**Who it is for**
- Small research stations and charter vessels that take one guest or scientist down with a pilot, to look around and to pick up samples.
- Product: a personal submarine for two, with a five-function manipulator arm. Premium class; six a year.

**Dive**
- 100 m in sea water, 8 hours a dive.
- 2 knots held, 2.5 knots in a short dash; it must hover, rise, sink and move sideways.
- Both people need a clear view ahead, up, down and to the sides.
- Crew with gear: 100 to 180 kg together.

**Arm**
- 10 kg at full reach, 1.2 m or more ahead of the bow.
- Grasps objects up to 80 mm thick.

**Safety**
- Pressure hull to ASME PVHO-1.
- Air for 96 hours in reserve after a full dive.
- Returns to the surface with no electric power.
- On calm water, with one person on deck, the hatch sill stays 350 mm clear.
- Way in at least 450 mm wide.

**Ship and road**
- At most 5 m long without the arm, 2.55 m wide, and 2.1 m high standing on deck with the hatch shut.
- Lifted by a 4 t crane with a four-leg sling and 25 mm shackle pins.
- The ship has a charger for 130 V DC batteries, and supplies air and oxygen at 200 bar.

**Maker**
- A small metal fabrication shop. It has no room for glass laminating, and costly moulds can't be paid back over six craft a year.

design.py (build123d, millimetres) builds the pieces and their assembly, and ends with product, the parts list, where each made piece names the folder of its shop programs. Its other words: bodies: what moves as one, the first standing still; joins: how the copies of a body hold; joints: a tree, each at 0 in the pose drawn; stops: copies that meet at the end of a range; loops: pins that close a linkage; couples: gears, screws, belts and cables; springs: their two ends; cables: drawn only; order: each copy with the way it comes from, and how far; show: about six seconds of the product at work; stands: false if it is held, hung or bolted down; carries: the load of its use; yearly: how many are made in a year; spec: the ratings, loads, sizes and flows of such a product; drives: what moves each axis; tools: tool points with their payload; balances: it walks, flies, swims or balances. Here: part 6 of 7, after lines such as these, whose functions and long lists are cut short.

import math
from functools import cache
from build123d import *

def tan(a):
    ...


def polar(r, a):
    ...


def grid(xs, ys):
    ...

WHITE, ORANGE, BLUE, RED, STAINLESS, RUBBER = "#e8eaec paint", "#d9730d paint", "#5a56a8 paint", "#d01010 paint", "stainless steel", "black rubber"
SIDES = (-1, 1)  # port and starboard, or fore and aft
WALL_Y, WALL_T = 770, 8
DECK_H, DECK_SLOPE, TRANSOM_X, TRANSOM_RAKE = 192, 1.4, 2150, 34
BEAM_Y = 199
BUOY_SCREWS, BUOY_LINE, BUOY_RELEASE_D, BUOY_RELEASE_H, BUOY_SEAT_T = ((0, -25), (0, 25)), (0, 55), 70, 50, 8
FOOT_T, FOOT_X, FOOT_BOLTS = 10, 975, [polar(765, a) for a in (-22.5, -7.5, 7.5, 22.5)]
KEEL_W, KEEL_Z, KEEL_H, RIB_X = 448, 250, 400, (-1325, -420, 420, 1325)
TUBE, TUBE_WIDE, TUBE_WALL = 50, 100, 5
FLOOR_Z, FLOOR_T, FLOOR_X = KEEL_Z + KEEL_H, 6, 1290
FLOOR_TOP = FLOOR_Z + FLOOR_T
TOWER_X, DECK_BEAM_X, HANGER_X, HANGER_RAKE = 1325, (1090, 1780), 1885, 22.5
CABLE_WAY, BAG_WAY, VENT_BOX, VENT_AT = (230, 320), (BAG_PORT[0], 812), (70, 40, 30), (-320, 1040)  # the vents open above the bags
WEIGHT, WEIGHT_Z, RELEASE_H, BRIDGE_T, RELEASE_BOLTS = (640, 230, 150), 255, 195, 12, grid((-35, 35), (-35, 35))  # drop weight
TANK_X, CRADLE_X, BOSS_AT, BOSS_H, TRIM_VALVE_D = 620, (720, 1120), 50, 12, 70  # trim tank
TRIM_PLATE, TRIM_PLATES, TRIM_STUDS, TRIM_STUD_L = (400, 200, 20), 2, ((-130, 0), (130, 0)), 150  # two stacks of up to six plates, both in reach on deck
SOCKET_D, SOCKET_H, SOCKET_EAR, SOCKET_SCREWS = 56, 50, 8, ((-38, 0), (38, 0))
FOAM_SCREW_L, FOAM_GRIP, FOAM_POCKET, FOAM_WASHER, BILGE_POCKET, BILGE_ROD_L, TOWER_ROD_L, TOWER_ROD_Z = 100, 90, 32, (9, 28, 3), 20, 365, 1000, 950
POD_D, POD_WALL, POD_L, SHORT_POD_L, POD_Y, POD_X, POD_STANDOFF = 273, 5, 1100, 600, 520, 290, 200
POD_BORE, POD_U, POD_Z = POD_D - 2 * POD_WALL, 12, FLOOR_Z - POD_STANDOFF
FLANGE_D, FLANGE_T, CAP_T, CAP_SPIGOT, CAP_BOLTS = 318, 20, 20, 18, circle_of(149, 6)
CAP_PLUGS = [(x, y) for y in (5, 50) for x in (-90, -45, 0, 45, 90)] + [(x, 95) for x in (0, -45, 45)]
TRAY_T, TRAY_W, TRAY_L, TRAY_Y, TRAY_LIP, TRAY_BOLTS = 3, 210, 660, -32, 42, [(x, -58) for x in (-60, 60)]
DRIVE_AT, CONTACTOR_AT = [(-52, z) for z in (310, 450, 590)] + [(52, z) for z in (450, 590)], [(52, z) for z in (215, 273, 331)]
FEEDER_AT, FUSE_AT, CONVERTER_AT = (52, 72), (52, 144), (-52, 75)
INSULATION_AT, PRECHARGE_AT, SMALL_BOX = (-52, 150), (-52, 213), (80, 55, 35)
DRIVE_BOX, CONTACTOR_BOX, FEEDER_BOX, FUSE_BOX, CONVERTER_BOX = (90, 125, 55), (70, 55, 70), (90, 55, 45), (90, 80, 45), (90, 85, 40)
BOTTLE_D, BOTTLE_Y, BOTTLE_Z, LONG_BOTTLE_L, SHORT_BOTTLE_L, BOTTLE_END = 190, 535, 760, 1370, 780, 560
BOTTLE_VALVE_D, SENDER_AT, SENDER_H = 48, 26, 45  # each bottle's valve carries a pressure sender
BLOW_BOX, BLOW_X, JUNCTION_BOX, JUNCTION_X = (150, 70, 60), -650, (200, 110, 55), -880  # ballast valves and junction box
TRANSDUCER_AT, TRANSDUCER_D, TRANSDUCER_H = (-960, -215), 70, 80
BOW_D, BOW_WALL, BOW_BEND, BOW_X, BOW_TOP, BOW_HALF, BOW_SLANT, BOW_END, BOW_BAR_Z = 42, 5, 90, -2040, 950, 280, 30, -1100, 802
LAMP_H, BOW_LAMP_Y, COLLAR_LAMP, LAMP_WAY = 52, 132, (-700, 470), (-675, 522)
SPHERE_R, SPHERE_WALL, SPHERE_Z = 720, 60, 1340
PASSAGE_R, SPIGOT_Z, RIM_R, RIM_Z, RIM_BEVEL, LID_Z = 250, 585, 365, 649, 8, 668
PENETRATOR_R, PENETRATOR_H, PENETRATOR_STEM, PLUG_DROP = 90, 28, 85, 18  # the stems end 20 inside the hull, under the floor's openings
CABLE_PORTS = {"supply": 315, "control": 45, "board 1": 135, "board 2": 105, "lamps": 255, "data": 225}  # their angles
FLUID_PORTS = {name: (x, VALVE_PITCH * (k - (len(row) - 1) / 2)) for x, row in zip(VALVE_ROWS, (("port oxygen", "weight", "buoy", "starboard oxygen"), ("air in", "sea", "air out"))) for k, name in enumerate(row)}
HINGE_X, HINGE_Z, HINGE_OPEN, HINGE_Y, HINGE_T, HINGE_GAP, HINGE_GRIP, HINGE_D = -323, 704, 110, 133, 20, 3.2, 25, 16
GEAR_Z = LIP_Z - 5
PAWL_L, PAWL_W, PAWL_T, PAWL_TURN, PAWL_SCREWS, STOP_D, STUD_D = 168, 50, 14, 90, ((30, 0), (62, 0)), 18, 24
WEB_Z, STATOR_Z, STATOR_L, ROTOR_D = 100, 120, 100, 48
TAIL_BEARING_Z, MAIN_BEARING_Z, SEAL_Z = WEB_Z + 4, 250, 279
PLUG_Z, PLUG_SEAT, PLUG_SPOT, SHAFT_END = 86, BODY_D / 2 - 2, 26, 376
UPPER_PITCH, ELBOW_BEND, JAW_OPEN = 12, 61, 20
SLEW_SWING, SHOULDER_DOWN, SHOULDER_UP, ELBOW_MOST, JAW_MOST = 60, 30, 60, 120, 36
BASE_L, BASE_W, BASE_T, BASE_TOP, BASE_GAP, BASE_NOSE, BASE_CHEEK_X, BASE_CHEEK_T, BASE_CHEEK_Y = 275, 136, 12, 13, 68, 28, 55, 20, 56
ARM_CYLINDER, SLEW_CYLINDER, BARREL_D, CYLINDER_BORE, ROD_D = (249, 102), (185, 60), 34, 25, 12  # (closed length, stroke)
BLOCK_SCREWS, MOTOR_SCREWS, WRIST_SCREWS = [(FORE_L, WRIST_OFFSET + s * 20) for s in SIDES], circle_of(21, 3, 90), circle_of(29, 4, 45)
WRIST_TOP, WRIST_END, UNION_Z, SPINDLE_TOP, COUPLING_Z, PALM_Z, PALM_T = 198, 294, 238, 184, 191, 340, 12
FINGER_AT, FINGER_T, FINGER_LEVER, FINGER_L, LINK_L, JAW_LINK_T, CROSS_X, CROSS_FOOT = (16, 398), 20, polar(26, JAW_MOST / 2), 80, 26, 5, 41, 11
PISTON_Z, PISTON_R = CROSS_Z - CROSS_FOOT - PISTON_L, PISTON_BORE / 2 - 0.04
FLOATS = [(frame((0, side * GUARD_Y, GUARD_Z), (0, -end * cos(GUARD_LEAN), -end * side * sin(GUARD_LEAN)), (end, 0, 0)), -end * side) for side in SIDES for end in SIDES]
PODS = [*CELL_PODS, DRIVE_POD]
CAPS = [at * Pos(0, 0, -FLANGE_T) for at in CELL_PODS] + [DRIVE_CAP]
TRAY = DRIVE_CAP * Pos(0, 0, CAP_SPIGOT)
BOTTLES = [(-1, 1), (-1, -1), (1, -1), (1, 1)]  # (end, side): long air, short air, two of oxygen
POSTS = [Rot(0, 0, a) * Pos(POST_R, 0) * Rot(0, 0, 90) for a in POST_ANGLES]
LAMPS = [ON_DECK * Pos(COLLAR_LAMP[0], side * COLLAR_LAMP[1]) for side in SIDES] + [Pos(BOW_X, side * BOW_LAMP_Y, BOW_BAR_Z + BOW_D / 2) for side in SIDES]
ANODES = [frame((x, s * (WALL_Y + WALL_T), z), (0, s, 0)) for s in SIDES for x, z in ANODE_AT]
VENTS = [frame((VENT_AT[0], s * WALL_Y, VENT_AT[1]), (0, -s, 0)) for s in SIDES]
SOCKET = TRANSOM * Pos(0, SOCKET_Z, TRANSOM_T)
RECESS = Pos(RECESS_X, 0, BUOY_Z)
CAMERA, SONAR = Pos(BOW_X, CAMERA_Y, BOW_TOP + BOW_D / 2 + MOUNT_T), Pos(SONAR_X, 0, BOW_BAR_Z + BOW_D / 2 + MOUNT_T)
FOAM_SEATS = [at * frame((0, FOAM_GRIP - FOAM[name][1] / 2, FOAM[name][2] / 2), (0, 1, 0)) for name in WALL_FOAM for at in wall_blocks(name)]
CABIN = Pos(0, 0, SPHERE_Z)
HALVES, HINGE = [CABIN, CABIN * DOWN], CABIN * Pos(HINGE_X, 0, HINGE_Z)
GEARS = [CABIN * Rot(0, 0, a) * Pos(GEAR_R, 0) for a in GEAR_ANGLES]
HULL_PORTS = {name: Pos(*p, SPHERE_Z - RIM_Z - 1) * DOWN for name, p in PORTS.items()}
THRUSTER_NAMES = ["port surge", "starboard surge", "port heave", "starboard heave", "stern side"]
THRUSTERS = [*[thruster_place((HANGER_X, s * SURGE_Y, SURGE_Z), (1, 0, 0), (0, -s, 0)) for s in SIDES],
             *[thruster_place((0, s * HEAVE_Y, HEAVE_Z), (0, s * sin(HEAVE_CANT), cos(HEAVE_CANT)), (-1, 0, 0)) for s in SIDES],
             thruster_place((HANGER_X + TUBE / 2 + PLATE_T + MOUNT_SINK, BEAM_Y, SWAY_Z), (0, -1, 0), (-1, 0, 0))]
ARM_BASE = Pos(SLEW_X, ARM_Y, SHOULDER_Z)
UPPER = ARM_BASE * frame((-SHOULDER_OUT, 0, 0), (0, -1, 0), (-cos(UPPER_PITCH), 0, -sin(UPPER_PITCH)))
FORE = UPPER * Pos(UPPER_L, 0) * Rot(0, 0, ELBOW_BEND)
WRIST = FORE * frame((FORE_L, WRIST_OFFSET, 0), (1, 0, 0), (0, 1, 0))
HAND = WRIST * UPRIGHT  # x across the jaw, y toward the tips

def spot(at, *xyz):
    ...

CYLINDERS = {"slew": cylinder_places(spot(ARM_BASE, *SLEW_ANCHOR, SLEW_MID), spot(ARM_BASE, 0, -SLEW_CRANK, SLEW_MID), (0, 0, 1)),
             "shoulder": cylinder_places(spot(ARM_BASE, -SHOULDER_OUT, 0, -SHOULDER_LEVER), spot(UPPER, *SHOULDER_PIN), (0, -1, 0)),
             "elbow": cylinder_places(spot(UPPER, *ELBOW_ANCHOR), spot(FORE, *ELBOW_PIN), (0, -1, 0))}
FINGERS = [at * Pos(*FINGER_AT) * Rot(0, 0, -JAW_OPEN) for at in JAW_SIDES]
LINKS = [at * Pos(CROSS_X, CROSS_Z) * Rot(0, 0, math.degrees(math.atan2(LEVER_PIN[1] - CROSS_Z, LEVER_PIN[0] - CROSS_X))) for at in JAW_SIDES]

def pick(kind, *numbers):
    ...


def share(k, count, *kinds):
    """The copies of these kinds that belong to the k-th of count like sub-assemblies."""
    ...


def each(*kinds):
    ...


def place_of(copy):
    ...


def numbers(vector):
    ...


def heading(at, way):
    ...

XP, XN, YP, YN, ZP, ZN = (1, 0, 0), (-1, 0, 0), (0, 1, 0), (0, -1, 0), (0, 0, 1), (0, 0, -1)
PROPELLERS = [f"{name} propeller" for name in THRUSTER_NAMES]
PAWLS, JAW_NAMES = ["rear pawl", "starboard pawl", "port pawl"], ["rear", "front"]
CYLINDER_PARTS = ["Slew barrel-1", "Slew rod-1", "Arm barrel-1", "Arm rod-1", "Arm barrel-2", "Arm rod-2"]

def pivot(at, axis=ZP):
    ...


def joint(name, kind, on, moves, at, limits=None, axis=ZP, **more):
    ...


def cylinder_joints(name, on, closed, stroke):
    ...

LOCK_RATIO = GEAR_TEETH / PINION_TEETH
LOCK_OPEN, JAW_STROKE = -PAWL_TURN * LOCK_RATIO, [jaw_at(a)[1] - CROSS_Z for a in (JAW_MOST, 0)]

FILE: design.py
JOINTS = [
    joint("slew", "hinge", "frame", "slew head", ARM_BASE, (-SLEW_SWING, SLEW_SWING)),
    joint("shoulder", "hinge", "slew head", "upper arm", UPPER, (-SHOULDER_UP - UPPER_PITCH, SHOULDER_DOWN - UPPER_PITCH)),
    joint("elbow", "hinge", "upper arm", "forearm", FORE, (-ELBOW_BEND, ELBOW_MOST - ELBOW_BEND)),
    joint("wrist", "hinge", "forearm", "hand", WRIST * Pos(0, 0, UNION_Z)),
    joint("jaw", "slide", "hand", "jaw piston", WRIST * Pos(0, 0, PISTON_Z), JAW_STROKE),
    *[joint(f"{name} finger", "hinge", "hand", f"{name} finger", at) for name, at in zip(JAW_NAMES, FINGERS)],
    *[joint(f"{name} links", "hinge", "jaw piston", f"{name} links", at) for name, at in zip(JAW_NAMES, LINKS)],
    *cylinder_joints("slew", "frame", *SLEW_CYLINDER), *cylinder_joints("shoulder", "slew head", *ARM_CYLINDER), *cylinder_joints("elbow", "upper arm", *ARM_CYLINDER),
    *[joint(name, "hinge", "frame", body, at * Pos(0, 0, MAIN_BEARING_Z)) for name, body, at in zip(THRUSTER_NAMES, PROPELLERS, THRUSTERS)],
    joint("hatch", "hinge", "frame", "hatch", HINGE, (0, HINGE_OPEN), YN, after={"lock": LOCK_OPEN}, holds_by=["Balancer leaf-1", "Balancer foot-1"]),
    joint("lock", "hinge", "hatch", "lock", CABIN * Pos(0, 0, LID_Z), (LOCK_OPEN, 0), holds_by=["Lock seal-1", "Hatch lid-1"]),
    *[joint(name, "hinge", "hatch", name, at * Pos(0, 0, GEAR_Z), (0, PAWL_TURN)) for name, at in zip(PAWLS, GEARS)],
]
LOOPS = [*[{"between": [f"{name} rod", link], **pivot(CYLINDERS[name][1])} for name, link in (("slew", "slew head"), ("shoulder", "upper arm"), ("elbow", "forearm"))],
         *[{"between": [f"{name} links", f"{name} finger"], **pivot(at * Pos(LINK_L, 0))} for name, at in zip(JAW_NAMES, LINKS)]]
COUPLES = [{"follows": name, "drive": "lock", "ratio": -1 / LOCK_RATIO, "between": [gear, "Lock shaft-1"]} for name, gear in zip(PAWLS, each("Lock gear"))]
STOP_LIST = [{"joint": "hatch", "at": 0, "between": ["Hatch lid-1", "Hatch ring-1"]}, {"joint": "hatch", "at": HINGE_OPEN, "between": ["Hinge arm-1", "Hinge stop-1"]},
             {"joint": "lock", "at": 0, "between": ["Pawl-1", "Stop post-1"]}, {"joint": "lock", "at": LOCK_OPEN, "between": ["Pawl-1", "Stop post-2"]}]

# At 160 bar a 25 bore pushes 7.9 kN and pulls 6 kN. Rated is the lifting way at the shortest lever of the range (slew 16, shoulder 36, elbow 27 mm), peak the pull at the longest.
# Check valves hold the load. The jaw's piston gives 3.8 kN over its spring, and grips with 670 N; the spring opens it.
# Flow regulators set the speeds: slew 0.26, shoulder 0.54, elbow 0.42, wrist 0.4 and jaw 0.09 L/min, of the pump's 2 L/min.
# The surge pair pushes about 950 N rated (2.3 knots), and 1.7 kN at 16 N m for a dash at 3 knots.
# The heave pair gives up to 700 N up or down, or 630 N to either side.
DRIVES = [{"joint": "slew", "by": ["Slew barrel-1", "Slew rod-1"], "rated": 90, "peak": 200, "speed": 15},
          {"joint": "shoulder", "by": ["Arm barrel-1", "Arm rod-1"], "rated": 270, "peak": 420, "speed": 15},
          {"joint": "elbow", "by": ["Arm barrel-2", "Arm rod-2"], "rated": 160, "peak": 330, "speed": 15},
          {"joint": "wrist", "by": ["Wrist motor-1", "Wrist motor shaft-1"], "rated": 30, "peak": 40, "speed": 120},
          {"joint": "jaw", "by": ["Wrist spindle-1", "Jaw piston-1"], "rated": 3500, "peak": 3800, "speed": 6},
          *[{"joint": name, "by": share(k, 5, "Stator", "Rotor"), "rated": 9.5, "peak": 19, "speed": 12000} for k, name in enumerate(THRUSTER_NAMES)]]


# ---- Joins
def joined(how, pieces, bases):
    """Each piece to its base: a base takes an equal run of the pieces, in their order."""
    return [[piece, bases[k * len(bases) // len(pieces)], how] for k, piece in enumerate(pieces)]


def crossed(how, pieces, bases):
    return [[piece, base, how] for piece in pieces for base in bases]


WALLS, FLOORS = each("Side wall"), each("Floor plate")
# Glue is retaining compound on the round seats of the thrusters, and polyurethane on rubber, foam and panels.
JOINS = [
    *[j for k in range(len(RIB_X)) for j in crossed("weld", share(k, 4, "Rib post"), share(k, 4, "Rib bar"))],
    *[j for s in (0, 1) for j in crossed("weld", each("Longeron")[s::2], each("Rib post")[s::2])],
    *crossed("weld", pick("Longeron", 1, 2), each("Rib bar")[::2]),
    *joined("weld", each("Outrigger"), each("Rib post")), *joined("weld", each("Outrigger"), WALLS * 4), *joined("weld", each("Outrigger"), FLOORS * 4),
    *joined("weld", FLOORS, WALLS), [*FLOORS, "weld"], *crossed("weld", FLOORS, each("Rib bar")[1::2] + pick("Saddle", 9, 10)),
    *joined("weld", each("Capping", "Sill"), WALLS * 2), *joined("weld", each("Stanchion") * 2, each("Capping", "Sill")),
    *joined("weld", each("Cabin post"), FLOORS), *joined("weld", each("Post pad"), each("Cabin post")), *joined("weld", each("Post knee") * 2, WALLS + FLOORS),
    *joined("weld", each("Collar lug"), each("Capping")), *joined("weld", each("Collar post"), each("Collar lug")), *crossed("weld", ["Trim seat-1"], FLOORS),
    *joined("weld", each("Eye pad") * 3, pick("Outrigger", 1, 2, 7, 8) + WALLS * 2 + each("Lifting eye")),
    *crossed("weld", each("Tower post"), ["Rib bar-8", "Buoy seat-1"]), *joined("weld", each("Tower post", "Stern hanger"), each("Deck beam") * 2),
    *joined("weld", each("Stern hanger") + pick("Thruster plate", 1, 2) + ["Thruster stub-1"], ["Thruster beam-1"]),
    *joined("weld", each("Stern strut"), each("Stern hanger")), *joined("weld", each("Stern strut"), ["Stern bar-1"]),
    *joined("weld", each("Heave bracket") * 2, WALLS + FLOORS), ["Thruster plate-3", "Thruster stub-1", "weld"],
    *joined("weld", each("Saddle")[:8], FLOORS), *crossed("weld", ["Bridge-1"], pick("Longeron", 3, 4)), *crossed("weld", each("Tank cradle"), pick("Longeron", 1, 2) + ["Tank tube-1"]),
    ["Tank socket-1", "Tank tube-1", "weld"], *crossed("weld", ["Transom-1"], pick("Rib post", 7, 8)),
    *joined("weld", each("Pod dome"), each("Pod tube", "Short pod tube") + ["Tank tube-1"] * 2), *joined("weld", each("Pod flange"), each("Pod tube") + ["Short pod tube-1"]),
    *joined("weld", each("Seam band"), each("Pod tube")), *joined("weld", each("Tube cap"), each("Longeron") * 2 + ["Thruster stub-1"]),
    *[j for how, kind in (("weld", "Neck fork"), ("glue", "Bottle chock")) for j in joined(how, each(kind), [FLOORS[side > 0] for _, side in BOTTLES])],
    *[j for kind in ("Flank block", "Chine block", "Wing block") for j in joined("glue", each(kind), WALLS)], *[j for kind in ("Bilge block", "Tower block") for j in joined("glue", each(kind), FLOORS)],
    *crossed("glue", ["Keel block-1"], pick("Longeron", 1, 2)), *joined("glue", each("Stern block"), each("Tower post")), ["Cowl foam-1", "Cowl-1", "glue"],
    *joined("weld", each("Bow bar", "Bow sleeve", "Camera pad", "Arm gusset"), ["Bow hoop-1"]), ["Sonar bracket-1", "Bow bar-1", "weld"], *joined("weld", each("Tube plug"), each("Stern bar", "Bow hoop")), ["Arm pad-1", "Arm gusset-1", "weld"],
    *[j for kind in ("Hoop", "Rim plate", "Low stay", "Top stay", "Guard plug") for j in joined("weld", each(kind), each("Guard"))],
    *joined("glue", each("Outer bag panel", "Inner bag panel"), each("Rim plate") * 2), *joined("glue", each("Bag flange", "Bag relief valve"), each("Inner bag panel") * 2),
    *joined("glue", each("Step pad"), [f"{'Right' if out > 0 else 'Left'} shell-{k + 1}" for k, (_, out) in enumerate(FLOATS)]), ["Deck tread-1", "Cowl-1", "glue"],
    *crossed("weld", each("Low step", "Middle step", "Top step", "Step foot"), each("Port cheek", "Starboard cheek")), *joined("weld", each("Cheek ledge"), each("Port cheek", "Starboard cheek")),
    *joined("glue", each("Equator gasket"), ["Seat ring-1"]), *joined("glue", each("Flange pad"), each("Upper ring", "Lower ring")), *joined("glue", each("Cushion"), each("Seat pan")), ["Wheel spacer-1", "Hatch lid-1", "press"],
    *joined("clamp", each("Breathing set"), each("Breather holder")), *joined("glue", each("Module pad"), each("Cell module")), *joined("weld", each("Hinge stop"), each("Hinge lug")), *joined("press", each("Pawl bush") * 2, each("Lock gear", "Pawl")),
    *joined("glue", each("Bearing web", "Stator"), each("Thruster body") * 2), *joined("glue", each("Rotor"), each("Thruster shaft")), *joined("glue", each("Duct"), each("Duct spider")),
    *joined("press", each("Tail bearing outer"), each("Bearing web")), *joined("press", each("Main bearing outer", "Shaft seal"), each("End bell") * 2),
    *joined("press", each("Tail bearing inner", "Main bearing inner", "Drive pin"), each("Thruster shaft") * 3),
    *joined("press", each("Slew bush") + pick("Joint bush", 1, 2), ["Slew head-1"]), *joined("press", pick("Joint bush", 4, 3), each("Fore plate")), *joined("press", each("Wrist dowel"), ["Wrist block-1"]),
    *joined("press", each("Eye bush"), CYLINDER_PARTS), *joined("glue", each("Upper panel", "Fore panel"), each("Upper plate", "Fore plate")),
    *crossed("weld", each("Cage face", "Cage side"), each("Motor plate", "Cage flange")), *crossed("weld", each("Cage face"), each("Cage side")),
    *joined("press", each("Wrist bush"), ["Wrist housing-1"]), ["Coupling pin-1", "Wrist spindle-1", "press"],
    *joined("press", each("Link pin"), ["Crosshead-1", "Finger-1", "Crosshead-1", "Finger-2"]),
]


# ---- Order of assembly
def move(copies, way, travel):
    """One step: the copies come from that way of the craft."""
    return [{"put": copies, "from": list(way), "travel": travel}]


def fit(copies, way, travel):
    """The copies come from that way of their own; those that stand alike go in one step."""
    ways = {}
    for copy in copies:
        ways.setdefault(tuple(heading(place_of(copy), way)), []).append(copy)
    return [step for way, alike in ways.items() for step in move(alike, way, travel)]


def screw(copies, travel=40):
    return fit(copies, ZP, travel)


def steer(copies, at, *moves):
    """The copies leave their place by these moves of the frame at."""
    return [{"put": copies, "path": [heading(at, m) for m in moves]}]


def first(*copies):
    return [{"put": list(copies)}]


def aside(name, steps, at, *moves):
    """A group, built aside and brought in by the reverse of these moves."""
    return [{"group": name, "steps": steps}, *steer([f"@{name}"], at, *moves)]


CRAFT = Pos()


def frame_steps():
    tank = first("Tank tube-1") + fit(pick("Pod dome", 6, 7), ZP, 20) + screw(["Tank socket-1"], 20)
    anode_screws = [step for k, at in enumerate(ANODES) for step in steer(share(k, len(ANODES) + len(VENTS), "Wall screw"), CRAFT, (0, -math.copysign(40, at.position.Y), 0), (0, 0, math.copysign(450, at.position.Z - FLOOR_Z)))]
    return (first("Longeron-1") + move(each("Rib bar")[::2], ZN, 60) + move(["Longeron-2"], ZP, 60) + move(each("Rib post"), ZP, 420) + move(each("Tank cradle"), ZP, 420)
            + aside("trim tank", tank, CRAFT, (0, 0, 500)) + move(pick("Longeron", 3, 4), ZP, 120) + move(["Bridge-1"], ZP, 60) + move(each("Rib bar")[1::2], ZP, 60) + fit(each("Outrigger"), ZP, 20)
            + move(FLOORS[:1], ZP, 20) + move(FLOORS[1:], ZP, 20) + move(each("Saddle")[:8], ZN, 420) + move(each("Saddle")[8:] + each("Eye pad", "Neck fork", "Cabin post", "Tower post"), ZP, 700) + move(each("Lifting eye"), ZP, 100)
            + move(each("Buoy seat"), XP, 100) + move(each("Post pad", "Deck beam"), ZP, 100) + move(WALLS[:1], YN, 20) + move(WALLS[1:], YP, 20) + fit(each("Sill"), YP, 20) + steer(["Capping-1"], CRAFT, (0, 0, 20), (0, -200, 0)) + steer(["Capping-2"], CRAFT, (0, 0, 20), (0, 200, 0))
            + fit(each("Collar lug"), YP, 120) + move(each("Collar post"), ZP, 40) + move(["Stanchion-1"], YN, 300) + move(["Stanchion-2"], YP, 300) + move(each("Stern hanger"), ZN, 60) + move(["Thruster beam-1"], ZN, 60) + move(each("Stern strut"), XP, 100)
            + move(["Stern bar-1"], XP, 60) + move(["Thruster stub-1"], ZN, 20) + screw(each("Tube cap")) + fit(each("Thruster plate"), ZN, 20)
            + move(each("Post knee", "Heave bracket"), ZN, 420) + screw(["Transom-1", "Trim seat-1"]) + screw(pick("Tube plug", 1, 2)) + screw(each("Floor grommet"), 700) + screw(each("Wall grommet")) + screw(each("Anode")) + anode_screws + screw(each("Vent outlet")) + screw(each("Wall screw")[-4:])
            + move(each("Ballast valve block", "Junction box", "Transducer", "Bottle chock"), ZP, 700) + screw(each("Valve block screw")) + screw(["Trim valve-1"], 300) + screw(["Charging socket-1"]) + screw(each("Socket screw"), 35)
            + aside("drop weight", first("Drop weight-1") + screw(["Weight release-1"]), CRAFT, (0, 0, -400)) + screw(each("Release screw")))


def foam_steps():
    outboard = [step for k, way in enumerate((YN, YP)) for step in move(share(k, 2, "Chine block", "Flank block"), way, 200)]
    washers, nuts, screwed, rods = each("Foam washer"), each("Foam nut"), len(FOAM_SEATS), each("Bilge rod", "Tower rod")
    steps = (steer(["Keel block-1"], CRAFT, (0, -450, 0), (0, 0, -300)) + move(each("Bilge block", "Wing block"), ZN, 420) + outboard
             + steer(each("Tower block"), CRAFT, (-300, 0, 0), (0, 0, 800)) + move(["Stern block-1"], YN, 300) + move(["Stern block-2"], YP, 300) + screw(washers[:screwed], 90) + screw(each("Foam screw"), 190))
    for k, rod in enumerate(rods):
        steps += aside(f"foam rod {k + 1}", first(rod) + screw([nuts[k]], 20) + fit([washers[screwed + k]], ZN, TOWER_ROD_L), place_of(rod), (0, 0, TOWER_ROD_L + 20))
    return steps + screw(washers[screwed + len(rods) :]) + screw(nuts[len(rods) :])


def pod_steps(k):
    mine, tube = lambda *kinds: share(k, 5, *kinds), (each("Pod tube") + ["Short pod tube-1"])[k]
    cap = first((each("Cell pod cap") + ["Drive pod cap-1"])[k]) + fit(mine("Cap seal"), ZP, 30) + screw(each("Pod connector")[k : k + 1 if k < 4 else None] + mine("Pod relief valve"))
    tray = first("Drive tray-1") + fit(each("Tray shoe"), YN, 20) + screw(each("Shoe screw")) + screw(each("Thruster drive", "Contactor", "Feeder fuses", "Fuse block", "Converter", "Insulation monitor", "Precharge unit"), 80) + screw(each("Unit screw"))
    pod = first(tube) + fit(pick("Pod dome", k + 1), ZP, 20) + fit(mine("Pod flange"), ZN, 20)
    if k < 4:
        module = first(f"Cell module-{k + 1}") + fit([f"Module ring-{2 * k + 1}"], ZN, 100) + fit([f"Module ring-{2 * k + 2}"], ZP, 220) + screw([f"Module pad-{k + 1}"])
        pod += screw([f"Seam band-{k + 1}"], 160) + aside(f"module {k + 1}", module, PODS[k], (0, 0, -POD_L - 140)) + aside(f"pod cap {k + 1}", cap + screw(share(k, 4, "Key screw")), PODS[k], (0, 0, -40))
    else:
        pod += aside("drive rack", cap + aside("drive tray", tray, TRAY, (0, 0, 20)) + screw(each("Tray screw")), PODS[k], (0, 0, -TRAY_L - 40))
    pod += screw(mine("Cap screw"))
    if k < 4:
        return aside(f"pod {k + 1}", pod, CRAFT, (0, 0, -450)) + fit(mine("Pod U-bolt"), YN, 520) + screw(mine("Pod nut"), 500)
    nuts = [step for nut in mine("Pod nut") for step in steer([nut], CRAFT, (0, 0, -20), (0, math.copysign(150, place_of(nut).position.Y), 0), (0, 0, -420))]
    return aside("drive pod", pod, CRAFT, (0, 0, 60), (-900, 0, 0), (0, 0, 700)) + fit(mine("Pod U-bolt"), YN, 400) + nuts + move(["Buoy release-1"], XP, 100) + screw(each("Buoy screw"))


def thruster_steps(k):
    mine, at, name = lambda *kinds: share(k, 5, *kinds), THRUSTERS[k], THRUSTER_NAMES[k]
    shaft = first(*mine("Thruster shaft")) + fit(mine("Rotor"), ZN, 130)
    bell = (first(*mine("End bell")) + fit(mine("Main bearing outer", "Main bearing inner"), ZN, 60) + fit(mine("Bore clip"), ZN, 40) + aside(f"{name} shaft", shaft, at, (0, 0, -160))
            + fit(mine("Shaft clip"), ZP, 110) + fit(mine("Shaft seal"), ZP, 100) + fit(mine("Bell seal"), ZN, 140))
    unit = (first(*mine("Thruster body")) + fit(mine("Bearing web"), ZP, 160) + fit(mine("Tail bearing outer", "Tail bearing inner"), ZP, 160) + fit(mine("Stator"), ZP, 140)
            + aside(f"{name} bell", bell, at, (0, 0, 160)) + fit(mine("Duct spider"), ZP, 130) + screw(mine("Bell washer")) + screw(mine("Bell screw")) + fit(mine("Drive pin"), ZP, 50) + fit(mine("Propeller"), ZP, 80)
            + screw(mine("Propeller washer")) + screw(mine("Propeller nut")) + fit(mine("Duct"), ZP, 110) + fit(mine("Bladder"), ZN, 20) + fit(mine("Thruster nose"), ZN, 50) + screw(mine("Nose screw"), 80) + screw(mine("Thruster connector", "Fill plug", "Thruster anode"))
            + screw(mine("Thruster anode screw")))
    clamps, nuts = mine("Thruster U-bolt"), mine("Thruster nut")
    if "heave" in name:
        return aside(f"{name} thruster", unit, CRAFT, (85, 0, 0), (0, 0, -600)) + steer(clamps, CRAFT, (130, 0, 0), (0, 0, -450)) + steer(nuts, CRAFT, (-60, 0, 0), (0, 0, -450))
    return aside(f"{name} thruster", unit, at, (0, -65, 0), (0, -400, 0) if "surge" in name else (-500, 0, 0)) + fit(clamps, YN, 130) + screw(nuts, 20)


def trim_steps():
    ballast = screw(["Ballast-1"], 300) + screw(each("Ballast bolt"), 200) + screw(each("Trim stud"))
    return ballast + [step for plate in each("Trim plate") for step in screw([plate], TRIM_STUD_L + 10)] + screw(each("Trim nut"), TRIM_STUD_L)


def gas_steps():
    return (move(each("Long air bottle", "Short air bottle", "Oxygen bottle"), ZP, 750) + move(each("Bottle strap")[::2], ZP, 750) + move(each("Bottle strap")[1::2], ZP, 750) + screw(each("Strap bolt")) + screw(each("Strap nut"), 420)
            + screw(each("Lug bolt")) + screw(each("Lug nut", "Pressure sender")))


def float_steps(k):
    mine, (at, out) = lambda *kinds: share(k, 4, *kinds), FLOATS[k]
    outer, inner = mine("Right shell", "Left shell")[::out]
    unit = (first(*mine("Guard")) + screw(mine("Guard plug")) + steer(mine("Rim plate"), at, (0, 0, 60)) + steer(mine("Hoop"), at, (0, 0, out * 60)) + fit(mine("Low stay", "Top stay"), XN, 60)
            + steer(mine("Outer bag panel"), at, (-2200, 0, 0)) + steer(mine("Inner bag panel"), at, (-2200, 0, 0)) + screw(mine("Bag flange", "Bag relief valve"))
            + steer([outer], at, (-2200, 0, 0)) + steer([inner], CRAFT, (0, -math.copysign(450, at.position.Y), 0)) + steer(mine("Shell sleeve"), at, (0, 0, out * 30)) + screw(mine("Shell screw")) + screw(mine("Shell nut"))
            + steer(mine("Step pad"), at, (0, 0, out * 100)))
    return aside(f"float {k + 1}", unit, CRAFT, (0, math.copysign(400, at.position.Y), 0))

def polar_seat_steps(k, insert):
    mine = lambda *kinds: share(k, 2, *kinds)
    return (first(each("Upper ring", "Lower ring")[k]) + fit(mine("Flange pad"), ZN, 60) + fit(mine("Hemisphere"), ZN, 700) + insert
            + fit(mine("Retainer gasket"), ZN, 700) + fit(mine("Retainer"), ZP, 700) + screw(mine("Retainer screw")))


def cabin_steps():
    floor = (first("Cabin floor-1") + screw(each("Cabin grommet", "Floor trim", "Well trim", "Tube grommet")) + screw(each("Controller", "Reserve battery", "Board spacer")) + screw(each("Ear screw")[2:])
             + screw(each("Output board")) + screw(each("Board screw")))
    console = (first("Console-1") + screw(each("Touch screen", "Joystick", "Stop button", "Telephone", "Main switch", "Gas monitor", "Blow valve")) + screw(each("Panel screw"), 20)
               + screw(["Hand pump-1"]) + screw(each("Pump screw")) + screw(["Oxygen panel-1"]) + screw(each("Oxygen panel screw")))
    seats = []
    for k, unit in enumerate(each("Scrubber", "Air conditioner")):
        mine = lambda *kinds: share(k, 2, *kinds)
        seat = first(*mine("Seat pan")) + screw([unit, *mine("Absorbent case")]) + fit(mine("Breather holder"), ZN, 80) + screw(mine("Back screw", "Holder screw"))
        seats += aside(f"seat {k + 1}", seat, CRAFT, (0, 0, 700))
    plate = (first("Bottom plate-1") + fit(["Cone seal-2"], ZN, 60) + screw(each("Penetrator", "Gas penetrator"), PENETRATOR_STEM + 5) + [step for valve in each("Hull valve") for step in screw([valve])]
             + screw(["Hull anode-2", "Cold plate-1"]) + screw(["Anode screw-2", *pick("Ear screw", 1, 2)]))
    lower = (polar_seat_steps(1, aside("bottom plate", plate, CRAFT, (0, 0, -220))) + move(each("Floor leg"), ZP, 700) + aside("cabin floor", floor, CRAFT, (0, 0, 700)) + screw(each("Floor screw"), 100)
             + aside("console", console, CRAFT, (0, 0, 700)) + move(["Pedestal-1"], ZP, 700) + screw(each("Furniture screw"), 700) + seats + screw(each("Seat screw")) + screw(each("Cushion")) + screw(each("Breathing set"), 150))
    shaft = first("Lock shaft-1") + move(["Lock seal-1"], ZP, 60) + move(["Lock seal-2"], ZP, 50)
    lid = (first("Hatch lid-1") + move(each("Hatch handle", "Hinge arm", "Wheel spacer") + ["Hull anode-1"], ZP, 80) + screw(each("Handle screw"), 50) + screw(each("Hinge arm screw") + ["Anode screw-1"], 50) + screw(["Cabin valve-1"], 100)
           + move(each("Gear stud", "Stop post"), ZN, 40) + aside("lock shaft", shaft, CRAFT, (0, 0, -200)) + screw(["Lock shim-1"]) + screw(["Lock clip-1"]) + screw(["Handwheel-1"], 60) + screw(["Wheel washer-1"]) + screw(["Wheel screw-1"]))
    lugs = [step for n in (1, 2) for step in aside(f"hinge lug {n}", first(f"Hinge lug-{n}") + fit([f"Hinge stop-{n}"], YP, 60), CRAFT, (0, 0, 40))]
    hatch = (first("Hatch ring-1") + move(each("Hatch seal"), ZP, 40) + lugs + screw(each("Lug screw")) + aside("hatch lid", lid, CRAFT, (0, 0, 200)) + move(each("Hinge washer"), ZP, 60) + screw(each("Hinge screw"), 50)
             + move(each("Balancer foot", "Balancer leaf"), ZP, 80) + screw(each("Balancer screw", "Balancer foot screw"), 60) + fit(["Cone seal-1"], ZN, 110))
    upper = polar_seat_steps(0, aside("hatch", hatch, CRAFT, (0, 0, 200))) + screw(["Lock sensor-1"], 700) + screw(each("Lock sensor screw"))
    for k, name in enumerate(PAWLS):
        mine = lambda *kinds: share(k, 3, *kinds)
        upper += aside(name, first(*mine("Lock gear")) + move(mine("Pawl"), ZN, 20) + move(mine("Pawl bush"), ZN, 100) + screw(mine("Pawl screw", "Thrust screw")) + screw(mine("Thrust nut")), CRAFT, (0, 0, -700))
    upper += move(each("Stud washer"), ZN, 700) + screw(each("Stud screw")) + screw(["Handwheel-2"], 700) + screw(["Wheel washer-2"]) + screw(["Wheel screw-2"])
    seat = first("Seat ring-1") + screw(each("Equator gasket"))
    return (aside("lower cabin", lower, CRAFT, (0, 0, 800)) + [step for k, at in enumerate(POSTS) for step in steer(share(k, 4, "Post bolt"), at, (0, 0, -40), (0, -300, 0))]
            + move(["Dome seal-2"], ZP, 200) + aside("seat ring", seat, CRAFT, (0, 0, 200)) + move(["Dome seal-1"], ZP, 200) + aside("upper cabin", upper, CRAFT, (0, 0, 200)) + screw(each("Ring screw"), 80))


def lamp_steps(*pair):
    return [step for n in pair for step in move(pick("Lamp", n) + pick("Lamp lens", n), XN, 250)]


def bow_steps():
    bow = (first("Bow hoop-1") + screw(each("Bow sleeve"), 50) + move(["Bow bar-1"], XN, 60) + move(each("Camera pad", "Arm gusset"), ZP, 250) + move(["Sonar bracket-1"], XP, 100) + move(["Arm pad-1"], ZP, 200)
           + screw(pick("Tube plug", 3, 4), 50) + lamp_steps(3, 4) + screw(each("Bow lamp screw"), 70) + move(each("Pan and tilt head", "Camera"), ZP, 40) + move(["Sonar-1"], ZP, 250) + screw(each("Sensor screw")))
    return aside("bow frame", bow, CRAFT, (-1000, 0, 0)) + screw(each("Bow bolt"), 75) + screw(each("Bow nut"), 25)


def wrist_steps():
    along = lambda copies, z: steer(copies, WRIST, (0, 0, z))
    across = lambda copies, z: steer(copies, HAND, (0, 0, z))
    spindle = first("Wrist spindle-1") + along(["Union seal-2"], -80) + along(["Union seal-1"], -60)
    housing = first("Wrist housing-1") + screw(each("Wrist bush"), 20) + aside("spindle", spindle, WRIST, (0, 0, 120)) + along(["Spindle shim-1"], -30) + along(["Spindle clip-1"], -30)
    steps = first("Motor plate-1") + screw(each("Cage side")) + screw(each("Cage face")) + along(["Cage flange-1"], 20) + along(["Hose grommet-1"], -220) + along(each("Wrist motor", "Wrist motor shaft"), -240)
    for copy, (x, y) in zip(each("Motor screw"), MOTOR_SCREWS):
        steps += steer([copy], WRIST, (0, 0, 25), (-x / 4, -y / 4, 0), (0, 0, 90))
    steps += (aside("wrist housing", housing, WRIST, (0, 0, 100)) + screw(each("Wrist screw"), 90) + screw(["Port washer-1"]) + screw(["Jaw port-1"]) + screw(["Coupling pin-1"], 60)
              + aside("jaw piston", first("Jaw piston-1") + along(["Piston seal-1"], -20), WRIST, (0, 0, 50)) + along(["Jaw spring-1"], 90) + along(["Palm block-1"], 60) + screw(each("Palm screw"), 60)
              + along(["Crosshead-1"], 30) + across(pick("Link pin", 1, 3), 60) + across(pick("Jaw link", 2, 3), -40) + across(["Palm cheek-1"], -40) + screw(pick("Cheek screw", 2, 4))
              + across(each("Finger pin"), 70) + across(pick("Finger washer", 2, 3), 60))
    for k, name in enumerate(JAW_NAMES):
        steps += aside(f"{name} finger", first(f"Finger-{k + 1}") + across([f"Link pin-{2 * k + 2}"], 40), HAND, (0, 0, 60))
    return steps + across(pick("Jaw link", 1, 4) + pick("Finger washer", 1, 4), 40) + across(["Palm cheek-2"], 40) + screw(pick("Cheek screw", 1, 3))


def cylinder_steps(k, way):
    return aside(f"{list(CYLINDERS)[k]} cylinder", first(*CYLINDER_PARTS[2 * k : 2 * k + 2]) + screw(share(k, 3, "Eye bush"), 30), CRAFT, way)


def arm_steps():
    port, starboard = lambda copies: move(copies, YN, 130), lambda copies: move(copies, YP, 130)
    fore = (first("Fore plate-1") + port(["Fore panel-1"]) + starboard(["Joint bush-4"]) + port(each("Fore axle", "Wrist block")) + screw(["Fore axle screw-2", *pick("Block screw", 2, 4)])
            + port(["Fore sleeve-2"]) + cylinder_steps(2, (0, -130, 0)) + port(["Fore sleeve-1"])
            + aside("fore plate", first("Fore plate-2") + starboard(["Fore panel-2"]) + port(["Joint bush-3"]), CRAFT, (0, -40, 0)) + screw(["Fore axle screw-1", *pick("Block screw", 1, 3)])
            + aside("wrist", wrist_steps(), WRIST, (0, 0, 80)) + screw(each("Cage screw", "Wrist dowel")) + steer(["Fore cover-1"], FORE, (0, -80, 0)) + screw(each("Cover screw")))
    head = (first("Slew head-1") + screw(each("Slew bush") + pick("Joint bush", 1, 2)) + cylinder_steps(0, (80, 0, 0)) + screw(["Crank pin-1"], 90)
            + cylinder_steps(1, (0, 0, -80)) + move(each("Head sleeve"), ZN, 60) + screw(["Clevis pin-1"], 100) + screw(each("Pin screw"), 30))
    upper = (first("Upper plate-1") + port(["Upper panel-1"]) + port(each("Upper axle")) + screw(each("Upper axle screw")[1::2]) + port(each("Upper sleeve")[1::2])
             + aside("slew head", head, CRAFT, (0, -130, 0)) + aside("forearm", fore, CRAFT, (0, -130, 0)) + port(each("Upper sleeve")[::2])
             + aside("upper plate", first("Upper plate-2") + starboard(["Upper panel-2"]), CRAFT, (0, -40, 0)) + screw(each("Upper axle screw")[::2]))
    arm = (first("Base sole-1") + move(each("Base cheek", "Base axle", "Slew axle"), ZP, 100) + screw(each("Base screw")[6:] + each("Base axle screw")[1::2]) + move(["Base sleeve-2"], ZP, 100)
           + aside("links", upper, CRAFT, (0, 0, 200)) + move(["Base sleeve-1"], ZP, 60) + move(["Base top-1"], ZP, 60) + screw(each("Base screw")[:6] + each("Base axle screw")[::2])
           + move(each("Valve manifold", "Pump motor"), ZP, 20) + screw(each("Pack screw"), 120))
    return aside("arm", arm, CRAFT, (0, 0, 300)) + screw(each("Arm washer")) + screw(each("Arm bolt"))


def fairing_steps():
    cowl = (first("Cowl-1") + screw(["Deck tread-1"])
            + [step for skirt in each("Port skirt", "Starboard skirt") for step in steer([skirt], place_of(skirt), (0, 0, -10), (0, 150, 0))] + screw(each("Skirt screw")) + screw(each("Skirt nut"))
            + [{"put": ["Cowl foam-1"], "in_place": "poured"}] + lamp_steps(1, 2) + screw(each("Lamp washer"), 200) + screw(each("Collar lamp screw"), 200))
    steps = first("Step foot-1") + move(["Port cheek-1"], YN, 100) + move(each("Low step", "Middle step", "Top step"), YP, 100) + move(["Starboard cheek-1"], YP, 100) + fit(each("Cheek ledge"), YN, 40)
    return (aside("cowl", cowl, CRAFT, (0, 0, 1400)) + screw(each("Deck screw", "Collar washer")) + screw(each("Collar screw"))
            + screw(["Buoy-1"], 300) + aside("steps", steps, CRAFT, (0, 0, 900))
            + [step for copy, (x, y) in zip(each("Foot screw"), FOOT_BOLTS) for step in steer([copy], CRAFT, (0, 0, 40), (900 - x, -y, 0), (400, 0, 0))])


def stay_steps():
    """The low bolts are brought up from below, the top ones down from above."""
    return [step for k, bolt in enumerate(each("Stay bolt")) for step in steer([bolt], CRAFT, (0, -math.copysign(40 if k < 8 else 200, place_of(bolt).position.Y), 0), (0, 0, -150 if k < 8 else 400))]


ORDER = (frame_steps() + pod_steps(4) + [step for k in range(5) for step in thruster_steps(k)] + foam_steps() + gas_steps() + bow_steps() + [step for k in range(4) for step in float_steps(k)] + stay_steps()
         + [step for k in range(4) for step in pod_steps(k)] + cabin_steps() + arm_steps() + fairing_steps() + trim_steps())


# ---- Cables and hoses
# 130 V: four cell pods in parallel (40 kWh) to the bus bar in the drive pod. Each has a 50 A fuse and its own contactor, which the main switch in the cabin holds in: with it off, nothing outside a pod is live.
#   Each feeder has a second 50 A fuse at the bus bar, so that the other three pods cannot feed a fault in it.
#   The bus bar's outgoing fuses: 200 A to contactor 1 and the five thruster drives (16 A rated, 32 A peak, each with its own fuse), 10 A to contactor 2 and the pump motor (6 A), 10 A to the converter,
#   50 A to contactor 3 and the charging socket. Contactor 1 closes after the precharge unit; contactor 3 only over the pilot contacts of a mated charger. The insulation monitor warns on the screen.
# 24 V: the converter (1000 W, 42 A, 6 mm2 cores) through the supply penetrator to the controller, backed by the reserve battery. CAN, the coils' leads and the main switch's loop take the control penetrator.
#   The controller's fused outputs feed both output boards (7.5 A each), the collar lamps and the bow lamps (3.3 A a pair), camera and sonar (1 A), screen, joystick, telephone, gas monitor,
#   scrubber (1 A) and air conditioner (10 A). Video, sonar, depth, heading and the telephone's transducer come in by the data penetrator.
#   A pressure sender on each of the four bottles reports through the junction box and the data penetrator to the screen; the reserve battery keeps them live.
# Thrusters: each drive reaches its motor and Hall sensors by one cable with 2.5 mm2 cores; the drives hang on the controller's CAN bus.
# Output board 2 switches the eight valve coils of slew, shoulder, elbow and wrist (0.8 A each, 6.4 A), through the junction box. The pilot steers the arm by sight: no encoders, no brakes.
# Output board 1 switches the jaw valve, the bags' blow valve and two vent valves, and the trim tank's flood, blow and vent valves (5.6 A). Its stop terminals are linked.
# Hatch interlock: the lock sensor (24 V, 15 mA) reaches an input of the controller, which opens the bags' vent valves and the tank's flood valve only while it is on. A broken lead reads as an open hatch; blowing is never barred.
# Stop: the button lies in series with the coils of contactors 1 and 2, and its second contact cuts board 2. Ballast, lamps, sensors and life support stay live. The dead-man switch only enables the drives.
# By hand, with no power: the blow valve fills the bags, and the hand pump lets go of the drop weight or of the buoy. Neither release has an electric part. The depth gauge on the blow valve has its own tube to the sea.
# Each of the seven tubes through the hull has a stop valve in the floor's well.
# Air: 50 L at 200 bar, through the valve block to the four bags and the trim tank; both vent back through the block and up two risers.
# Oxygen: 34 L at 200 bar, through its regulators and two hull fittings to the dosing panel; two people breathe it for 110 hours.
def cable(d, *route, finish=RUBBER):
    """A cable along corners, bent at a little over three diameters. A body's name in the route carries the corners after it."""
    body, corners = "frame", []
    for item in route:
        if isinstance(item, str):
            body = item
        else:
            corners.append((body, Vector(item)))
    legs = [b - a for (_, a), (_, b) in zip(corners, corners[1:])]
    through = [(*corners[0], legs[0])]
    for (body, corner), before, after in zip(corners[1:], legs, legs[1:]):
        reach = max(3.3 * d * tan(before.get_angle(after) / 2), d)
        through += [(body, corner - before.normalized() * reach, before), (body, corner + after.normalized() * reach, after)]
    through.append((*corners[-1], legs[-1]))
    return {"d": d, "finish": finish, "through": [[body, [round(c, 2) for c in point], numbers(way.normalized())] for body, point, way in through]}


def within(at, *points):
    return [spot(at, *p) for p in points]


def lead(copy, straight, length=44):
    """The tip of a connector, and the first corner straight out from it."""
    return within(place_of(copy), (0, 0, length), (0, 0, length + straight))


def drive_plug(number, straight):
    return lead(f"Pod connector-{number + 4}", straight)


PLUG_LEVEL, TUBE_LEVEL = SPHERE_Z - RIM_Z - 1 - PLUG_DROP, FLOOR_TOP + 4
LANES = [(y, FLOOR_TOP + z) for z in (8, 22, 36) for y in (125, 161)]  # under the drive pod, on each side of its U-bolts


def outboard(port, reach=230):
    """From a penetrator's angled plug, outward between the bottom plate and the floor."""
    return [(*polar(r, CABLE_PORTS[port]), PLUG_LEVEL) for r in (PENETRATOR_R + 10.5, reach)]


def union(port, way, reach):
    """From a hull fitting's angled union, down to the floor, under the cables."""
    x, y = FLUID_PORTS[port]
    return [(x + way[0] * r, y + way[1] * r, z) for r, z in ((10.5, PLUG_LEVEL - 4), (reach, TUBE_LEVEL))]


def aft(side, lane, end):
    """Along a lane on the floor, to x = end."""
    y, z = LANES[lane]
    return [(x, side * y, z) for x in (600, end)]


def to_plug(side, lane, number, straight):
    tip, bend = drive_plug(number, straight)
    return *aft(side, lane, bend.X), bend, tip


def power_cables():
    runs, up = [], FLOOR_TOP + 34
    for k, (side, end) in enumerate(grid(SIDES, SIDES)):
        start, x, y = lead(f"Pod connector-{k + 1}", 45), end * (CABLE_WAY[0] + 15), side * (CABLE_WAY[1] + 13)
        runs.append(cable(10, *within(CAPS[k], (0, 0, CAP_SPIGOT + 20), (0, 0, 14 - CAP_T))))
        runs.append(cable(10, *start, (start[1].X, y + side * 30, POD_Z), (start[1].X, y + side * 30, POD_Z + 75), (x, y, POD_Z + 125), (x, y, up), (340 + 40 * end, side * (365 - 25 * end), up),
                          *to_plug(side, 2 + k % 2, (4, 5, 2, 1)[k], 45)))
    for k, side in enumerate(SIDES):
        (start, out), (tip, bend) = lead(f"Thruster connector-{k + 1}", 43), drive_plug((10, 6)[k], 150)
        runs.append(cable(11, start, (out.X, tip.Y, out.Z), bend, tip))
        (start, out), way = lead(f"Thruster connector-{k + 3}", 40), (CABLE_WAY[0] - 12, side * (CABLE_WAY[1] - 14))
        runs.append(cable(11, start, out, (out.X, side * 280, 560), (*way, 560), (*way, up + 14), (420, side * 240, up + 14), *to_plug(side, 4, (9, 7)[k], 70)))
    start, (tip, bend) = lead("Thruster connector-5", 60), drive_plug(8, 170)
    runs.append(cable(11, *start, (1760, 0, 860), bend, tip))
    start, (tip, bend) = within(SOCKET, (-SOCKET_D / 2, 0, 30), (-75, 0, 30)), drive_plug(13, 130)
    runs.append(cable(10, *start, (bend.X, start[1].Y, 660), bend, tip))
    runs.append(cable(12, *outboard("supply", 180), *to_plug(-1, 0, 3, 95)))
    runs.append(cable(6, *outboard("control", 180), *to_plug(1, 0, 12, 95)))
    return runs + [cable(8, *to_plug(-1, 1, 11, 112)[::-1], (480, -362, FLOOR_TOP + 6), *to_the_arm(0))]


def to_the_arm(k):
    """Along the port leg of the bow frame to the back of the power pack."""
    z, back = FLOOR_TOP + 6 + 12 * k, within(ARM_BASE, (BASE_L + 45, 24 * k - 24, 55), (BASE_L, 24 * k - 24, 55))
    return (-1400, -357 + 12 * k, z), (-1500, -745, z), (BOW_X + 60, -745, z), (BOW_X + 45, -600, 770 + 12 * k), (back[0].X, back[0].Y, 860), *back


def outside_leads():
    z, front, back = FLOOR_TOP + 30, JUNCTION_X - JUNCTION_BOX[1] / 2, JUNCTION_X + JUNCTION_BOX[1] / 2
    x, y = TRANSDUCER_AT
    runs = [cable(8, (front, -80, z), (front - 85, -80, z), (front - 85, -345, z), *to_the_arm(1)), cable(6, (back, 0, z), (BLOW_X - BLOW_BOX[1] / 2, 0, z)), cable(6, (front, -50, z + 12), (x, -50, z + 12), (x, y + TRANSDUCER_D / 2, z + 12))]
    for port, side, k in (("board 1", 1, 0), ("board 2", 1, 1), ("data", -1, 0), ("lamps", -1, 1)):
        lane, turn, socket = side * (235 + 16 * k), back + 70 - 16 * k, side * (55 + 25 * k)
        runs.append(cable(8, *outboard(port, 200), (-300, lane, PLUG_LEVEL), (turn, lane, PLUG_LEVEL), (turn, socket, PLUG_LEVEL), (back, socket, PLUG_LEVEL)))
    ends = [within(LAMPS[2], (42, 0, LAMP_H), (75, 0, LAMP_H)), within(LAMPS[3], (42, 0, LAMP_H), (90, 0, LAMP_H)), within(CAMERA, (36, 0, 40), (65, 0, 40)), within(SONAR, (50, 0, 25), (90, 0, 25))]
    for k, (tip, bend) in enumerate(ends):
        lane = z + 8 * k + 4
        runs.append(cable(6, (front, 25 * k, z), (front - 90 + 15 * k, 25 * k, z), (front - 90 + 15 * k, 200, lane), (-1250, 420, lane), (bend.X, 420, lane), (bend.X, bend.Y, 760), bend, tip))
    for k, side in enumerate(SIDES):
        lamp_side = within(LAMPS[k], (LAMP_WAY[0] - COLLAR_LAMP[0], side * (LAMP_WAY[1] - COLLAR_LAMP[1]), -DECK_H + 6), (LAMP_WAY[0] - COLLAR_LAMP[0], side * (LAMP_WAY[1] - COLLAR_LAMP[1]), LAMP_H), (LAMP_WAY[0] - COLLAR_LAMP[0], side * 21, LAMP_H))
        runs.append(cable(6, (JUNCTION_X, side * JUNCTION_BOX[0] / 2, z), (JUNCTION_X, side * 330, z - 22), (-470, side * 330, z - 22), (-470, side * 725, z - 22), (-470, side * 725, lamp_side[0].Z), *lamp_side))
    for copy, (end, side) in zip(each("Pressure sender"), BOTTLES):
        (tip, bend), lane, socket = lead(copy, 25, SENDER_H), side * (420 - 5 * end), JUNCTION_X + 25 * end
        runs.append(cable(5, tip, bend, (bend.X, lane, bend.Z), (bend.X, lane, z + 34), (-620, lane, z + 34), (socket, side * 200, z + 12), (socket, side * JUNCTION_BOX[0] / 2, z + 12)))
    return runs


def gas_lines():
    runs, z, face = [], FLOOR_TOP + 26, BLOW_X + BLOW_BOX[1] / 2
    for k, (end, side) in enumerate(BOTTLES):
        tip, bend = (end * (BOTTLE_END - 42), side * BOTTLE_Y, BOTTLE_Z), (end * (BOTTLE_END - 80), side * BOTTLE_Y, BOTTLE_Z)
        if end < 0:
            runs.append(cable(10, tip, bend, (bend[0], side * 40, z + 10), (face, side * 40, z + 10)))
        else:
            runs.append(cable(6, *union(("port oxygen", "starboard oxygen")[side > 0], (0, side), 345), (bend[0], side * 420, TUBE_LEVEL), bend, tip, finish=STAINLESS))
    for k, (side, end) in enumerate(grid(SIDES, SIDES)):
        x, barb = BLOW_X + 15 * end, lead(f"Bag flange-{k + 1}", 90, 36)
        across = [(505, side * 400, z), (-440, side * 400, z)] if end > 0 else [(-505, side * 330, z)]
        runs.append(cable(12, *barb, (end * BAG_WAY[0], side * 705, BAG_WAY[1]), (end * 505, side * 705, z), *across, (x, side * (200 - 30 * end), z), (x, side * BLOW_BOX[0] / 2, z)))
    for side, d in zip(SIDES, (8, 6)):
        high, x, y, foot = FLOOR_TOP + 48, VENT_AT[0], side * (WALL_Y - VENT_BOX[2] / 2), spot(place_of("Trim valve-1"), 0, 0, 24)
        runs.append(cable(16, (BLOW_X, side * BLOW_BOX[0] / 2, high), (BLOW_X, side * 150, high), (x - 60, side * 330, high), (x, y, high), (x, y, VENT_AT[1] - VENT_BOX[1] / 2)))
        way = 10 - CABLE_WAY[0], side * (CABLE_WAY[1] - 17)
        runs.append(cable(d, (face, side * 15, z + 2), (-440, side * 15, z + 2), (*way, z + 2), (*way, 500), (way[0], side * 85, 500), (495, side * 85, 500),
                          (495, side * 85, foot.Z), (foot.X, side * 85, foot.Z), (foot.X, side * TRIM_VALVE_D / 2, foot.Z)))  # the trim valve's air hose, and its cable
        runs.append(cable(6, *union("air in" if side < 0 else "air out", XN, 250), (face, side * 60, TUBE_LEVEL + 6), finish=STAINLESS))
    return runs


def release_lines():
    """Oil to both releases, and the buoy's line to its post."""
    tip, low, r = spot(HULL_PORTS["weight"], 0, 0, PENETRATOR_H), WEIGHT_Z + WEIGHT[2] + 130, BUOY_RELEASE_D / 2
    port, line = within(RECESS, (r + 80, 0, -35), (r, 0, -35)), within(RECESS, (*BUOY_LINE, 0), (*BUOY_LINE, -40))
    return [cable(6, tip, (tip.X, tip.Y, low), (*polar(40, 188), low)), cable(6, *union("buoy", XP, 45), (-135, LANES[1][0], TUBE_LEVEL), *aft(1, 1, port[0].X), (port[0].X, LANES[1][0], port[0].Z), *port),
            cable(2, *line, (TOWER_X, BEAM_Y - TUBE / 2, line[1].Z), finish="orange rubber")]


def drive_pod_wires():
    top = lambda at, box, dx=0, dz=0, high=62: [(at[0] + dx, high, at[1] + dz), (at[0] + dx, TRAY_Y + box[2], at[1] + dz)]
    plug = lambda n, high: [(*CAP_PLUGS[n - 1], 14 - CAP_T - CAP_SPIGOT), (*CAP_PLUGS[n - 1], 15), *([(CAP_PLUGS[n - 1][0], high, 15 if n < 6 else 40)] if n < 11 else [])]
    ways = [plug(n, 42) + top(FEEDER_AT, FEEDER_BOX, 18 * k - 27, -10, 42) for k, n in enumerate((1, 2, 4, 5))]
    ways += [plug(6 + k, 84) + top(at, DRIVE_BOX, 20, 0, 84) for k, at in enumerate(DRIVE_AT)]
    ways += [top(FUSE_AT, FUSE_BOX, 20, 25)[::-1] + top(CONTACTOR_AT[1], CONTACTOR_BOX, 25, 15), top(FUSE_AT, FUSE_BOX, 0, 10, 78)[::-1] + top(CONTACTOR_AT[2], CONTACTOR_BOX, 15, 0, 78)]
    ways += [plug(13, 95) + top(CONTACTOR_AT[2], CONTACTOR_BOX, -15, 0, 95), plug(12, 95) + top(INSULATION_AT, SMALL_BOX, -15, 0, 95), top(FUSE_AT, FUSE_BOX, -35, 28, 50)[::-1] + top(INSULATION_AT, SMALL_BOX, 20, 0, 50)]
    ways += [top(CONTACTOR_AT[0], CONTACTOR_BOX, -28, dz, 60)[::-1] + top(PRECHARGE_AT, SMALL_BOX, 20, 3 * dz, 60) for dz in (-4, 4)]
    ways += [top(CONTACTOR_AT[0], CONTACTOR_BOX, 10 * k - 25, 14, 70)[::-1] + top(at, DRIVE_BOX, -20, 30, 70) for k, at in enumerate(DRIVE_AT)]
    ways += [plug(11, 95) + top(CONTACTOR_AT[1], CONTACTOR_BOX, -10, 12, 95), top(FUSE_AT, FUSE_BOX, -35, 10, 40)[::-1] + top(CONVERTER_AT, CONVERTER_BOX, 20, 20, 40), plug(3, 42) + top(CONVERTER_AT, CONVERTER_BOX, 0, -10, 42)]
    web_ways = [(dx, *polar(28 + dr, a)) for dx, dr, a in ((-5, 2, 210), (-1.7, -2, 210), (1.7, -2, 330), (5, 2, 330))]  # three phases, and the Hall sensors' lead
    stator_leads = [cable(3, *within(at, (dx, PLUG_SEAT - 14, PLUG_Z), (dx, 10, PLUG_Z), (x, y, PLUG_Z), (x, y, STATOR_Z))) for at in THRUSTERS for dx, x, y in web_ways]
    mains = [top(FEEDER_AT, FEEDER_BOX, 34, 12, 56)[::-1] + top(FUSE_AT, FUSE_BOX, 34, 2, 56), top(FUSE_AT, FUSE_BOX, -20, -5, 72)[::-1] + top(CONTACTOR_AT[0], CONTACTOR_BOX, -20, -12, 72)]
    return [cable(9 if way in mains else 5, *within(TRAY, *way), finish="orange rubber") for way in mains + ways] + stator_leads
